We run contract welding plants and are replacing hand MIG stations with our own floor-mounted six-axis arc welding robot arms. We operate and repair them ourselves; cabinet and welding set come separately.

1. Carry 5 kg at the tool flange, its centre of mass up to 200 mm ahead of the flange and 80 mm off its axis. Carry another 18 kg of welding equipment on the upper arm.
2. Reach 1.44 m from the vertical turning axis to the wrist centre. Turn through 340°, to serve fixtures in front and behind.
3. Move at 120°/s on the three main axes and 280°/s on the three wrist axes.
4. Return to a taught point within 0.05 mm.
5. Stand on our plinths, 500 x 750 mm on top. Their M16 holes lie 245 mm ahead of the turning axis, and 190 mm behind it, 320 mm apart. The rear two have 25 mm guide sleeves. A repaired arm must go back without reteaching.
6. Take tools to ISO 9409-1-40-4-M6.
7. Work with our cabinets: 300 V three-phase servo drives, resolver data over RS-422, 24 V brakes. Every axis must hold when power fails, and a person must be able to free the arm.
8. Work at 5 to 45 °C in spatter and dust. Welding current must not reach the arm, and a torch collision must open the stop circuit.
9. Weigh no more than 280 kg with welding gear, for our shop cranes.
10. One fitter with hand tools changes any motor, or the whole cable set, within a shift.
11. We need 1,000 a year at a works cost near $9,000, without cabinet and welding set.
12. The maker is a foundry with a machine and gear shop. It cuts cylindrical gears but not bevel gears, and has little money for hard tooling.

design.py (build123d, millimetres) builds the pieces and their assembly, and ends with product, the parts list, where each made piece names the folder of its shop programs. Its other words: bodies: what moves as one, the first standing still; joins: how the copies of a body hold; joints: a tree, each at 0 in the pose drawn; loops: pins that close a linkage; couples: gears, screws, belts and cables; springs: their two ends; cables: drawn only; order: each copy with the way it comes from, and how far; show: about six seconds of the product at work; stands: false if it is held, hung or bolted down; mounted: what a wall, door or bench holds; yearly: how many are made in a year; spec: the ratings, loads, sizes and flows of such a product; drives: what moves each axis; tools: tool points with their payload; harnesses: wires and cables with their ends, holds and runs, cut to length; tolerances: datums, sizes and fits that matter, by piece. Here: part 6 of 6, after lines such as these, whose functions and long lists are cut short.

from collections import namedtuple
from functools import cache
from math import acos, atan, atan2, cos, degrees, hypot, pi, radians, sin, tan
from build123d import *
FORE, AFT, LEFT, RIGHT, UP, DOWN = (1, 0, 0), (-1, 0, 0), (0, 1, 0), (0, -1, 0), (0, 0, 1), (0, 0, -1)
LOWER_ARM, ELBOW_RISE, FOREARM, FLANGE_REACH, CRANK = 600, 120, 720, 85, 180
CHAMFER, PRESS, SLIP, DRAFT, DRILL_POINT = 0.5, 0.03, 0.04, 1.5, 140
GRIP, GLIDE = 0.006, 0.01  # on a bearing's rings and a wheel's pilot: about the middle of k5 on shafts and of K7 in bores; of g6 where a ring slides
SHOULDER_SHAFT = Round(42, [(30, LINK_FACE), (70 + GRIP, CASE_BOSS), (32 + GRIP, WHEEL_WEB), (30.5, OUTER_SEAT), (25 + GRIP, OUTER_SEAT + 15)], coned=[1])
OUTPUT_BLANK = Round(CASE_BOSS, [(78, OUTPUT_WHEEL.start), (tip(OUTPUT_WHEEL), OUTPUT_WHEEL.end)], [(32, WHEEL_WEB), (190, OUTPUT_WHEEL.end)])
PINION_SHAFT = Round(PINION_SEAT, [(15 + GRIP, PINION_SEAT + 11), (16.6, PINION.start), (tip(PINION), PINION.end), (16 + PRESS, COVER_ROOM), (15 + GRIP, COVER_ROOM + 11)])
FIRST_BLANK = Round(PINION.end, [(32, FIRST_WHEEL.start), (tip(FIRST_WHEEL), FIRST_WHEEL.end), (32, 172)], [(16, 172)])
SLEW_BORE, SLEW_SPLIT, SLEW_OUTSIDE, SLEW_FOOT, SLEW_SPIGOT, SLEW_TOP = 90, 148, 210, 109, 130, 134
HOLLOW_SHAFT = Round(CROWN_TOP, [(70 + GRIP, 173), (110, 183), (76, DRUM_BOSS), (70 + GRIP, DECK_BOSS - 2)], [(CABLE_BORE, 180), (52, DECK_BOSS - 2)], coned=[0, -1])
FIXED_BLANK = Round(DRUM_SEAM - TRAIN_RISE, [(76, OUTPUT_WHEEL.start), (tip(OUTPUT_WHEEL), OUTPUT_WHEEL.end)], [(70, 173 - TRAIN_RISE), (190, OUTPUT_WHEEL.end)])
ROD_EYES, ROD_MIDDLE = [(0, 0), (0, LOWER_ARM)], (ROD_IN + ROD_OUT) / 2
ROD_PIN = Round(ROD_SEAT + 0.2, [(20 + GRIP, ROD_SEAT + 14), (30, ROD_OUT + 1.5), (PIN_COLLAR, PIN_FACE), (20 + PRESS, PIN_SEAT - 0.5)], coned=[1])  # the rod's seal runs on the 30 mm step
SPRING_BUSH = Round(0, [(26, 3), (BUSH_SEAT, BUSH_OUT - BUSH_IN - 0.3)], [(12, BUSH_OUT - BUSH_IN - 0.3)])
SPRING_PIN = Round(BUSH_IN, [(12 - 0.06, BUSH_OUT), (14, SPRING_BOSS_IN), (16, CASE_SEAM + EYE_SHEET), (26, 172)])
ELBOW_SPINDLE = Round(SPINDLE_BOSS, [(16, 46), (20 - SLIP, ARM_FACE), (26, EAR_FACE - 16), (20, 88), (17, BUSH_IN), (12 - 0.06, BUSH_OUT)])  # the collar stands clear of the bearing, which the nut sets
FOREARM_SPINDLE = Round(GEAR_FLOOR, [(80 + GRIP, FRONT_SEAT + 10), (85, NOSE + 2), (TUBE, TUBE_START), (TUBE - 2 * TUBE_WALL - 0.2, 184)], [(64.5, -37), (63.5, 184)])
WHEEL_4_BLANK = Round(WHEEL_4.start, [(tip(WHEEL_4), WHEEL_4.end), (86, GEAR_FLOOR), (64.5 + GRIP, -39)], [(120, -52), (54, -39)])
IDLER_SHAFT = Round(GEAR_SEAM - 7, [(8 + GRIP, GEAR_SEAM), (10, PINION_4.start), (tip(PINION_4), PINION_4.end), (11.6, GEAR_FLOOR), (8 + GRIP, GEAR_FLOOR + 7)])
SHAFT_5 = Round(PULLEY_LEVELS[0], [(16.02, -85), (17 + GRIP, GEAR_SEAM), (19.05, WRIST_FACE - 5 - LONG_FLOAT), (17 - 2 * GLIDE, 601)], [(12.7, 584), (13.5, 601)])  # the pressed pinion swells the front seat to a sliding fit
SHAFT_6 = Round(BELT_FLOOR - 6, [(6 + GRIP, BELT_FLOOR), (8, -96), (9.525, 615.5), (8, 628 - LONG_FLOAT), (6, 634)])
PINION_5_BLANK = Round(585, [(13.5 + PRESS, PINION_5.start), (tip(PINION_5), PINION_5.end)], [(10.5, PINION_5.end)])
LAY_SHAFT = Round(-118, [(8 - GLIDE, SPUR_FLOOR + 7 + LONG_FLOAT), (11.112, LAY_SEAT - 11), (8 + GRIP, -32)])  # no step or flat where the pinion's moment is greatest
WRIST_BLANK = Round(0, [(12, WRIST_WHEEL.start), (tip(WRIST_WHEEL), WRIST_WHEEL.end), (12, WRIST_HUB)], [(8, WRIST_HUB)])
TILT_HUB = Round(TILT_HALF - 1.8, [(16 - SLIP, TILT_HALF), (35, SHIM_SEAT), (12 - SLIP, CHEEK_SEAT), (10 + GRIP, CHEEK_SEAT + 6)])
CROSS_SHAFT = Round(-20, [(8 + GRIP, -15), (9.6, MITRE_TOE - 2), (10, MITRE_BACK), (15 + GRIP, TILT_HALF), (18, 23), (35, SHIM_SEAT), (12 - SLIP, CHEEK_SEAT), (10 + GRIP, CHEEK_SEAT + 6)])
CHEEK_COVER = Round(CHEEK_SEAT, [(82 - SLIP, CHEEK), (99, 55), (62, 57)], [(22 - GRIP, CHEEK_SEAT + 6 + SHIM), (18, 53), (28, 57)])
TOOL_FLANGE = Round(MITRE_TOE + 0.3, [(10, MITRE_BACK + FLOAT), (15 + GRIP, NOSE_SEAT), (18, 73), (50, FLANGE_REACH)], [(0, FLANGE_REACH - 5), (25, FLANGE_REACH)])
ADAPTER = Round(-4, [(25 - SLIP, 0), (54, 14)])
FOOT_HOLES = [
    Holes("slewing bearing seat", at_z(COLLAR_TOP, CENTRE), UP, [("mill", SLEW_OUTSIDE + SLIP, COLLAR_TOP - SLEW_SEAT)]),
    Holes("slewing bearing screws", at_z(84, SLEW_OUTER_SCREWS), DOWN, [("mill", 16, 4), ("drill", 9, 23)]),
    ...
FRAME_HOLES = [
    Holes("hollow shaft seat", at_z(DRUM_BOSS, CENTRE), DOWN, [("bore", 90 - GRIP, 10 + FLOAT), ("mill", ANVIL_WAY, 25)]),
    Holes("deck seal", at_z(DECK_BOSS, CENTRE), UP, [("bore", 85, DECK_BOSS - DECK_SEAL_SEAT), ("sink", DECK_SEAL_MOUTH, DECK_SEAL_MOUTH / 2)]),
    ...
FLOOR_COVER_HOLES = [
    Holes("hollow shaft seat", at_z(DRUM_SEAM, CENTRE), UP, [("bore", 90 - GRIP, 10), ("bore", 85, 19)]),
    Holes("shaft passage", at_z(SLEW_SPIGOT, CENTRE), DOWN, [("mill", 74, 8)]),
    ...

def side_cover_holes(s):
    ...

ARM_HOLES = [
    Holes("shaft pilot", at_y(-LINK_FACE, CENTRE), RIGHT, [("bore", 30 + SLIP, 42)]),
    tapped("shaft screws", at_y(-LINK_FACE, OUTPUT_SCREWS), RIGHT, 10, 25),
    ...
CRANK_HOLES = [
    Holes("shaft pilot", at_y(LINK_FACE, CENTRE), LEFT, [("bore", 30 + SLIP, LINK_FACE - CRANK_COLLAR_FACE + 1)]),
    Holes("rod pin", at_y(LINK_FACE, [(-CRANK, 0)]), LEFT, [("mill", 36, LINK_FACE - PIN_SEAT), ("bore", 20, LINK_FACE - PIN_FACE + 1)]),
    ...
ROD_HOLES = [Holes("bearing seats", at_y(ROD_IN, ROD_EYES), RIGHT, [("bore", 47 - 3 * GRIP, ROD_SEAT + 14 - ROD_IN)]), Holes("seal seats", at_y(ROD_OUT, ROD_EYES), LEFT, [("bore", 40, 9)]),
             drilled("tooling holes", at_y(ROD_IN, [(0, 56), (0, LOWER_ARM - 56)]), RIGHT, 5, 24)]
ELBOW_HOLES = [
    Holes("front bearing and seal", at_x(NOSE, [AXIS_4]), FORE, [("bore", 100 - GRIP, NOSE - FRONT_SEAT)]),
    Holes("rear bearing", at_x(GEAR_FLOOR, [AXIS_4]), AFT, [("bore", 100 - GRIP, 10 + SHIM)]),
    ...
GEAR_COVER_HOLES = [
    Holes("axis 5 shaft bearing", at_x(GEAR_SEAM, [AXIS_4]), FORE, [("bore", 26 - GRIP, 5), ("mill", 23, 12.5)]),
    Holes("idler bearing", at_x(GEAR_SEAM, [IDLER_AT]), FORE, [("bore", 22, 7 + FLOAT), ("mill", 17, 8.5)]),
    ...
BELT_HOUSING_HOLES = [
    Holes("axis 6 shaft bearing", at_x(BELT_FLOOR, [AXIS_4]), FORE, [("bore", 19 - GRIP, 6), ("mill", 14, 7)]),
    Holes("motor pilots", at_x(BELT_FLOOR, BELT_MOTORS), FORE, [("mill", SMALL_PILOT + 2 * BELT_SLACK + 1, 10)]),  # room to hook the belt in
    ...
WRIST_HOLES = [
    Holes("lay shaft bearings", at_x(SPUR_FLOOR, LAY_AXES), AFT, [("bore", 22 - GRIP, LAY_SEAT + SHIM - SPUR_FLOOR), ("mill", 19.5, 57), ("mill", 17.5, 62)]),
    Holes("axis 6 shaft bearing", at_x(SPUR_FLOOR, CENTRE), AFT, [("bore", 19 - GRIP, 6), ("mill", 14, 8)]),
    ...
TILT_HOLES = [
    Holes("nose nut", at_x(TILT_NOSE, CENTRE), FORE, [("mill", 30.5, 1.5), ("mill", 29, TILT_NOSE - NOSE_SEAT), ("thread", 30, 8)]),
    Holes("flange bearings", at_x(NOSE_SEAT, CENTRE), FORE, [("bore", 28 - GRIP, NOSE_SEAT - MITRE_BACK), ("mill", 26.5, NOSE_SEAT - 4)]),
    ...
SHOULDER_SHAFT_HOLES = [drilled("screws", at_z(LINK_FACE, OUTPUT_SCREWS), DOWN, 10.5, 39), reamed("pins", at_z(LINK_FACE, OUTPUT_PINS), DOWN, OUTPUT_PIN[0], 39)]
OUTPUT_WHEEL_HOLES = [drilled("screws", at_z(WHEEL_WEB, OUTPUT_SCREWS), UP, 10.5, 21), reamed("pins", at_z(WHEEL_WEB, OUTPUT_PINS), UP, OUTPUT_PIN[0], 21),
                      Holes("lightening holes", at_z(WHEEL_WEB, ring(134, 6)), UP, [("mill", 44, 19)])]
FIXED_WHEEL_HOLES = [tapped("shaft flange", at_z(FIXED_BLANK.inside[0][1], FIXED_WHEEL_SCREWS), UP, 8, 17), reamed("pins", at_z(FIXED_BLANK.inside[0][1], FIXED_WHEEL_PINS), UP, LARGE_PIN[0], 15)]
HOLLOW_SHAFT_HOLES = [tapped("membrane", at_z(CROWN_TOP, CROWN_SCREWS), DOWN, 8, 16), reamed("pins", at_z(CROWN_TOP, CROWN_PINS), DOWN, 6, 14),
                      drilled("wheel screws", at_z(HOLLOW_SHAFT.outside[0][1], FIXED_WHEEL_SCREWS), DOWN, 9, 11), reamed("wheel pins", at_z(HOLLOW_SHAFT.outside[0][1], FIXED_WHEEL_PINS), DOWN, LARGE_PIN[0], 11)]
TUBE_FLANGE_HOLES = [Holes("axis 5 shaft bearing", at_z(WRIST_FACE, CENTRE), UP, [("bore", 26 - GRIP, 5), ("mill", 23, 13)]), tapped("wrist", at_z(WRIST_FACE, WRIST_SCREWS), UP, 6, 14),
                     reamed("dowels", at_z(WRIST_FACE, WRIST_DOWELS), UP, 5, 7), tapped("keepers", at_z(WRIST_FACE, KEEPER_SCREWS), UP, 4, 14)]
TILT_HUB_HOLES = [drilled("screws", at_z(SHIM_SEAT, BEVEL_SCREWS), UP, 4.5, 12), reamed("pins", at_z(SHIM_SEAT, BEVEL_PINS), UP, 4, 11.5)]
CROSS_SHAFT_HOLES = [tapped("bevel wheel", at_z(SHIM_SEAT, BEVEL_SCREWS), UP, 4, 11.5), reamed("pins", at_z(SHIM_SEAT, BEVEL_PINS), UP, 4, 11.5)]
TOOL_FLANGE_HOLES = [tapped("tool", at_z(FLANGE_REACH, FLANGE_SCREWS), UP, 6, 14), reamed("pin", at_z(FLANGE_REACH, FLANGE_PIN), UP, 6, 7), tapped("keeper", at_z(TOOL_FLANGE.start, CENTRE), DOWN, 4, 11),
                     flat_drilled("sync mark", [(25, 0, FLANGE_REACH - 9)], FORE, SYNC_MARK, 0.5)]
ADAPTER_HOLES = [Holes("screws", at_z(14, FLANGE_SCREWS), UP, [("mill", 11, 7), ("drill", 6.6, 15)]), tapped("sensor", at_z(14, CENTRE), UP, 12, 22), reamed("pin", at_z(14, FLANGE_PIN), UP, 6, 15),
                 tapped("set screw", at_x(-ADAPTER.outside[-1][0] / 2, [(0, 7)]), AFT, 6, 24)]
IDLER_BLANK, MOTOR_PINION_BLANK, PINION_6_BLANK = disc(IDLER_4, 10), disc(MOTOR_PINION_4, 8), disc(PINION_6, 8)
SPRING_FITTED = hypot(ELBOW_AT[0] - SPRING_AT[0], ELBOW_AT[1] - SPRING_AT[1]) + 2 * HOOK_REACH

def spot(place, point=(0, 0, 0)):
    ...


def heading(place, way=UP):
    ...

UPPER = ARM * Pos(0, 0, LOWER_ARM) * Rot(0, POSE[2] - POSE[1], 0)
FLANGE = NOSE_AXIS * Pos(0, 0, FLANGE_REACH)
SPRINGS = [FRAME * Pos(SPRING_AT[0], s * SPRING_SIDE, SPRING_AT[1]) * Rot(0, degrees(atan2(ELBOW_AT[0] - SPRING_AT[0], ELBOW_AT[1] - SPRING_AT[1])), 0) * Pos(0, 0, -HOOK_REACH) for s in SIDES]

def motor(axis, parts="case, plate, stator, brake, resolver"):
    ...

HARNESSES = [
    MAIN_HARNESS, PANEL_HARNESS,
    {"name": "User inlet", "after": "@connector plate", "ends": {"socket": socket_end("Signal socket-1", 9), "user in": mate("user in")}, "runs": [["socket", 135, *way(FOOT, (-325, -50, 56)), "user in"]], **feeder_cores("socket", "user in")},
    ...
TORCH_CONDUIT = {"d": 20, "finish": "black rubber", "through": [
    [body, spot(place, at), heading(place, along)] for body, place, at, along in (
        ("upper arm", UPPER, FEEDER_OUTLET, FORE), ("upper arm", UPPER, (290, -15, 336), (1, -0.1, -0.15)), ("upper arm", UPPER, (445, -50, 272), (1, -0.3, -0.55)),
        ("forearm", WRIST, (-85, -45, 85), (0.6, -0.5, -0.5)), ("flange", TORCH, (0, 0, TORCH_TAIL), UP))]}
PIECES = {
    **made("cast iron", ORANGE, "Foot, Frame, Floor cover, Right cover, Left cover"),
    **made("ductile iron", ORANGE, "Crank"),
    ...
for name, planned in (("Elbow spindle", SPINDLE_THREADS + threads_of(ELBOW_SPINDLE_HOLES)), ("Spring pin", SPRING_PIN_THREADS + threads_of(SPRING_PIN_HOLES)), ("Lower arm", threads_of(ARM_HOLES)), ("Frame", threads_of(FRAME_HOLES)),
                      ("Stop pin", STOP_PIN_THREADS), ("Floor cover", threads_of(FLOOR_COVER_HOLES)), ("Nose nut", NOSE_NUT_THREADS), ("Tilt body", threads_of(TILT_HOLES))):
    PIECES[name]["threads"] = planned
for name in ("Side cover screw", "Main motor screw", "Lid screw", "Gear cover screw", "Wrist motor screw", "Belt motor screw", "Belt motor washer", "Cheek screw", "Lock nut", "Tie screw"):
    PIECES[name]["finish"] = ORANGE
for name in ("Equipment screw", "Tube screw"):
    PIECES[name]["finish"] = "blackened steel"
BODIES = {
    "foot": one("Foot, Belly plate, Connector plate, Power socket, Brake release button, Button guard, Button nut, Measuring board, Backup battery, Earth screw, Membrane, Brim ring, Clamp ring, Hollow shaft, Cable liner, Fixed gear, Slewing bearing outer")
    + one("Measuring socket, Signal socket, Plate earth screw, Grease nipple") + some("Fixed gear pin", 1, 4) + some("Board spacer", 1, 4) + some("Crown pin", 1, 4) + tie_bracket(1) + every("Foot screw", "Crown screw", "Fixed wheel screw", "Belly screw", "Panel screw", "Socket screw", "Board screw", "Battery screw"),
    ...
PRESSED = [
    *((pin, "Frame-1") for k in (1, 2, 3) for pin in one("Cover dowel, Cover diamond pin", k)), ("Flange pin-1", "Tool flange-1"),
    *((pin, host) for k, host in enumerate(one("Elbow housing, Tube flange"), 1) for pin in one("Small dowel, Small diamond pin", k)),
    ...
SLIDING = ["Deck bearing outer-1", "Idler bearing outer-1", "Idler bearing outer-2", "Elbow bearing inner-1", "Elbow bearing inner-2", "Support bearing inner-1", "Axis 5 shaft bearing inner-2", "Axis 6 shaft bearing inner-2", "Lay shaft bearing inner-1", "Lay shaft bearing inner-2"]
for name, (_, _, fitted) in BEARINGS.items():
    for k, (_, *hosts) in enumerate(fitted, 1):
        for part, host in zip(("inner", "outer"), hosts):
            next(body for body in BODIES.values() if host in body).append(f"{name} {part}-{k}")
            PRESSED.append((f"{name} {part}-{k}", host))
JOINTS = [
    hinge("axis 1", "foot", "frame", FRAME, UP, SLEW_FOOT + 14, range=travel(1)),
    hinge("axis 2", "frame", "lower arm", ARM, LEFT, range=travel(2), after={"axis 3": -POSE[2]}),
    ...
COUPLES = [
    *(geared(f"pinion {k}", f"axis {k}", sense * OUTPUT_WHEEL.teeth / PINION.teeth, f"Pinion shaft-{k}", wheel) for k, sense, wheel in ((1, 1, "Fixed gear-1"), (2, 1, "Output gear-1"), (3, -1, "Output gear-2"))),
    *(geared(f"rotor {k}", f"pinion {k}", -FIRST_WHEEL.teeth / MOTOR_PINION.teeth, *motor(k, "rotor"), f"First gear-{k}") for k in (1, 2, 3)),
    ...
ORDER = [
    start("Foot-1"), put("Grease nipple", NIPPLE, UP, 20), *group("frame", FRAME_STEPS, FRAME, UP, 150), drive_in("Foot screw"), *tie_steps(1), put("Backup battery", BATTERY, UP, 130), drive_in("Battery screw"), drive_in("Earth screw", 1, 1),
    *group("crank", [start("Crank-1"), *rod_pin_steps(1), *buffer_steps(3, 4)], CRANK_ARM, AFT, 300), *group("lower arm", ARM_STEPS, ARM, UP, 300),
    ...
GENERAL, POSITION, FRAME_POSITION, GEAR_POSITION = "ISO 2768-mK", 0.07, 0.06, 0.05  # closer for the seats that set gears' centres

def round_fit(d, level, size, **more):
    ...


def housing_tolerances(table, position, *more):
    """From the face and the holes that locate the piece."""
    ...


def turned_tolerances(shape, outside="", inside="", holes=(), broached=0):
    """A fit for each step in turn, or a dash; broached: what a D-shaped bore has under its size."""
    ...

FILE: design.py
TOLERANCES = {
    "Foot": housing_tolerances(FOOT_HOLES, POSITION, round_fit(SLEW_OUTSIDE + SLIP, SLEW_SPIGOT, "JS7")),
    "Frame": housing_tolerances(FRAME_HOLES, FRAME_POSITION),
    "Floor cover": housing_tolerances(FLOOR_COVER_HOLES, GEAR_POSITION, round_fit(SLEW_BORE - 2 * GRIP, SLEW_SPIGOT + 2, "js7")),
    **{name: housing_tolerances(table, POSITION) for name, table in (("Lower arm", ARM_HOLES), ("Crank", CRANK_HOLES), ("Link rod", ROD_HOLES), ("Belt housing", BELT_HOUSING_HOLES))},
    **{name: housing_tolerances(table, GEAR_POSITION) for name, table in (
        ("Right cover", side_cover_holes(-1)), ("Left cover", side_cover_holes(1)), ("Elbow housing", ELBOW_HOLES), ("Gear cover", GEAR_COVER_HOLES),
        ("Tube flange", TUBE_FLANGE_HOLES), ("Wrist housing", WRIST_HOLES), ("Tilt body", TILT_HOLES[::-1]))},
    **{name: turned_tolerances(*fits) for name, *fits in (
        ("Hollow shaft", HOLLOW_SHAFT, "js5 - - js5", "H9", HOLLOW_SHAFT_HOLES), ("Fixed gear", FIXED_BLANK, "", "JS6", FIXED_WHEEL_HOLES),
        ("Shoulder shaft", SHOULDER_SHAFT, "h6 js5 js5 - js5", "", SHOULDER_SHAFT_HOLES), ("Output gear", OUTPUT_BLANK, "", "JS6", OUTPUT_WHEEL_HOLES),
        ("Pinion shaft", PINION_SHAFT, "js5 - - js6 js5"), ("First gear", FIRST_BLANK, "", "H6"), ("Rod pin", ROD_PIN, "js5 h9 - js6"),
        ("Elbow spindle", ELBOW_SPINDLE, "- js7 h9 h6 - js8"), ("Spring pin", SPRING_PIN, "js8"), ("Spring bush", SPRING_BUSH, "", "H8"),
        ("Forearm spindle", FOREARM_SPINDLE, "js5 h9", "JS6"), ("Axis 4 gear", WHEEL_4_BLANK, "- - js6"), ("Idler shaft", IDLER_SHAFT, "js5 js6 - - js5"),
        ("Axis 5 shaft", SHAFT_5, "js7 js6 - h6", "- JS7"), ("Axis 6 shaft", SHAFT_6, "js6 js7 - js7 h6"), ("Axis 5 pinion", PINION_5_BLANK, "js6"), ("Lay shaft", LAY_SHAFT, "js5 - js5"),
        ("Tilt hub", TILT_HUB, "js7 h9 js7 js5", "", TILT_HUB_HOLES), ("Cross shaft", CROSS_SHAFT, "js5 - js6 js5 - h9 js7 js5", "", CROSS_SHAFT_HOLES), ("Cheek cover", CHEEK_COVER, "js7", "JS7"),
        ("Tool flange", TOOL_FLANGE, "js6 js5 - h8", "- H7", TOOL_FLANGE_HOLES), ("Torch adapter", ADAPTER, "js7", "", ADAPTER_HOLES))},
    **{name: turned_tolerances(shape, inside="JS7", broached=PRESS) for name, shape in (("Idler gear", IDLER_BLANK), ("Motor pinion", MOTOR_PINION_BLANK), ("Axis 6 pinion", PINION_6_BLANK), ("Wrist gear", WRIST_BLANK))},
    "together": [["Hollow shaft", "Membrane"], ["Hollow shaft", "Clamp ring"], ["Clamp ring", "Membrane"], ["Hollow shaft", "Fixed gear"], ["Tilt body", "Tilt hub"], ["Output gear", "Shoulder shaft"],
                 *([piece, link] for piece in ("Output gear", "Shoulder shaft") for link in ("Lower arm", "Crank"))],
}


def move(seconds, *angles, **more):
    return {"move": {f"axis {k}": a for k, a in enumerate(angles, 1)}, "seconds": seconds, **more}


product = {
    "name": "Six-axis arc welding robot arm",
    "yearly": 1000,
    "pieces": PIECES,
    "bodies": BODIES,
    "joins": [[*pair, "press"] for pair in PRESSED if pair[0] not in SLIDING] + [["Forearm tube-1", end, "weld"] for end in ("Forearm spindle-1", "Tube flange-1")],  # laser welds
    "joints": JOINTS,
    "loops": [{"between": ["rod", "upper arm"], "at": spot(UPPER, (-CRANK, ROD_MIDDLE, 0)), "axis": heading(UPPER, LEFT)}],
    "couples": COUPLES,
    "springs": [{"copy": f"Balancing spring-{k}", "from": ["frame", spot(place)], "to": ["lower arm", spot(place, (0, 0, SPRING_FITTED))]} for k, place in enumerate(SPRINGS, 1)],
    # 3 N m x 149 x 0.96 on the main axes. At the wrist 0.7 N m x 50 without end would wear the teeth out: the drives hold the mean to the rated figure, and give the peak for a second.
    # Motor 6 turns with axis 4 as well as with axis 5
    "drives": [
        *({"joint": f"axis {k}", "by": motor(k, "stator, rotor"), "rated": 425, "peak": 800, "speed": 120, "brake": True} for k in (1, 2, 3)),
        *({"joint": f"axis {k}", "by": motor(k, "stator, rotor"), "rated": rated, "peak": peak, "speed": 280, "brake": True, **({"with": f"axis {k - 1}"} if k > 4 else {})} for k, rated, peak in ((4, 25, 60), (5, 18, 40), (6, 6, 14))),
    ],
    "tools": [{"on": "Tool flange-1", "at": spot(FLANGE), "payload_kg": 5}],
    "harnesses": HARNESSES,
    "cables": [TORCH_CONDUIT],
    "order": ORDER,
    "show": [move(1.2, 7, 4, -3, -8, 3, 20, steady=True), move(0.8, 10, -30, -35, -45, -30, 90), move(1.6, 175, -25, -25, -80, -10, 200),
             move(0.7, 178, 8, -4, -85, 0, 240), move(1.2, 186, 12, -8, -75, 5, 270, steady=True), move(1.6, 20, -28, -30, -30, -20, 60), move(0.7, 0, 0, 0, 0, 0, 0)],
    "tolerances": TOLERANCES,
    "stands": False,
    "mounted": ["Foot-1"],
    "spec": {
        "grams": 225000 + 8500,  # the arm, and an estimate for feeder and torch
        "celsius": [5, 45], "mates": [["Tool flange-1", "PCD 40"]],
        "loads": [{"on": "Tool flange-1", "newtons": 50, "way": DOWN}, {"on": "Elbow housing-1", "newtons": 180, "way": DOWN}],
    },
}
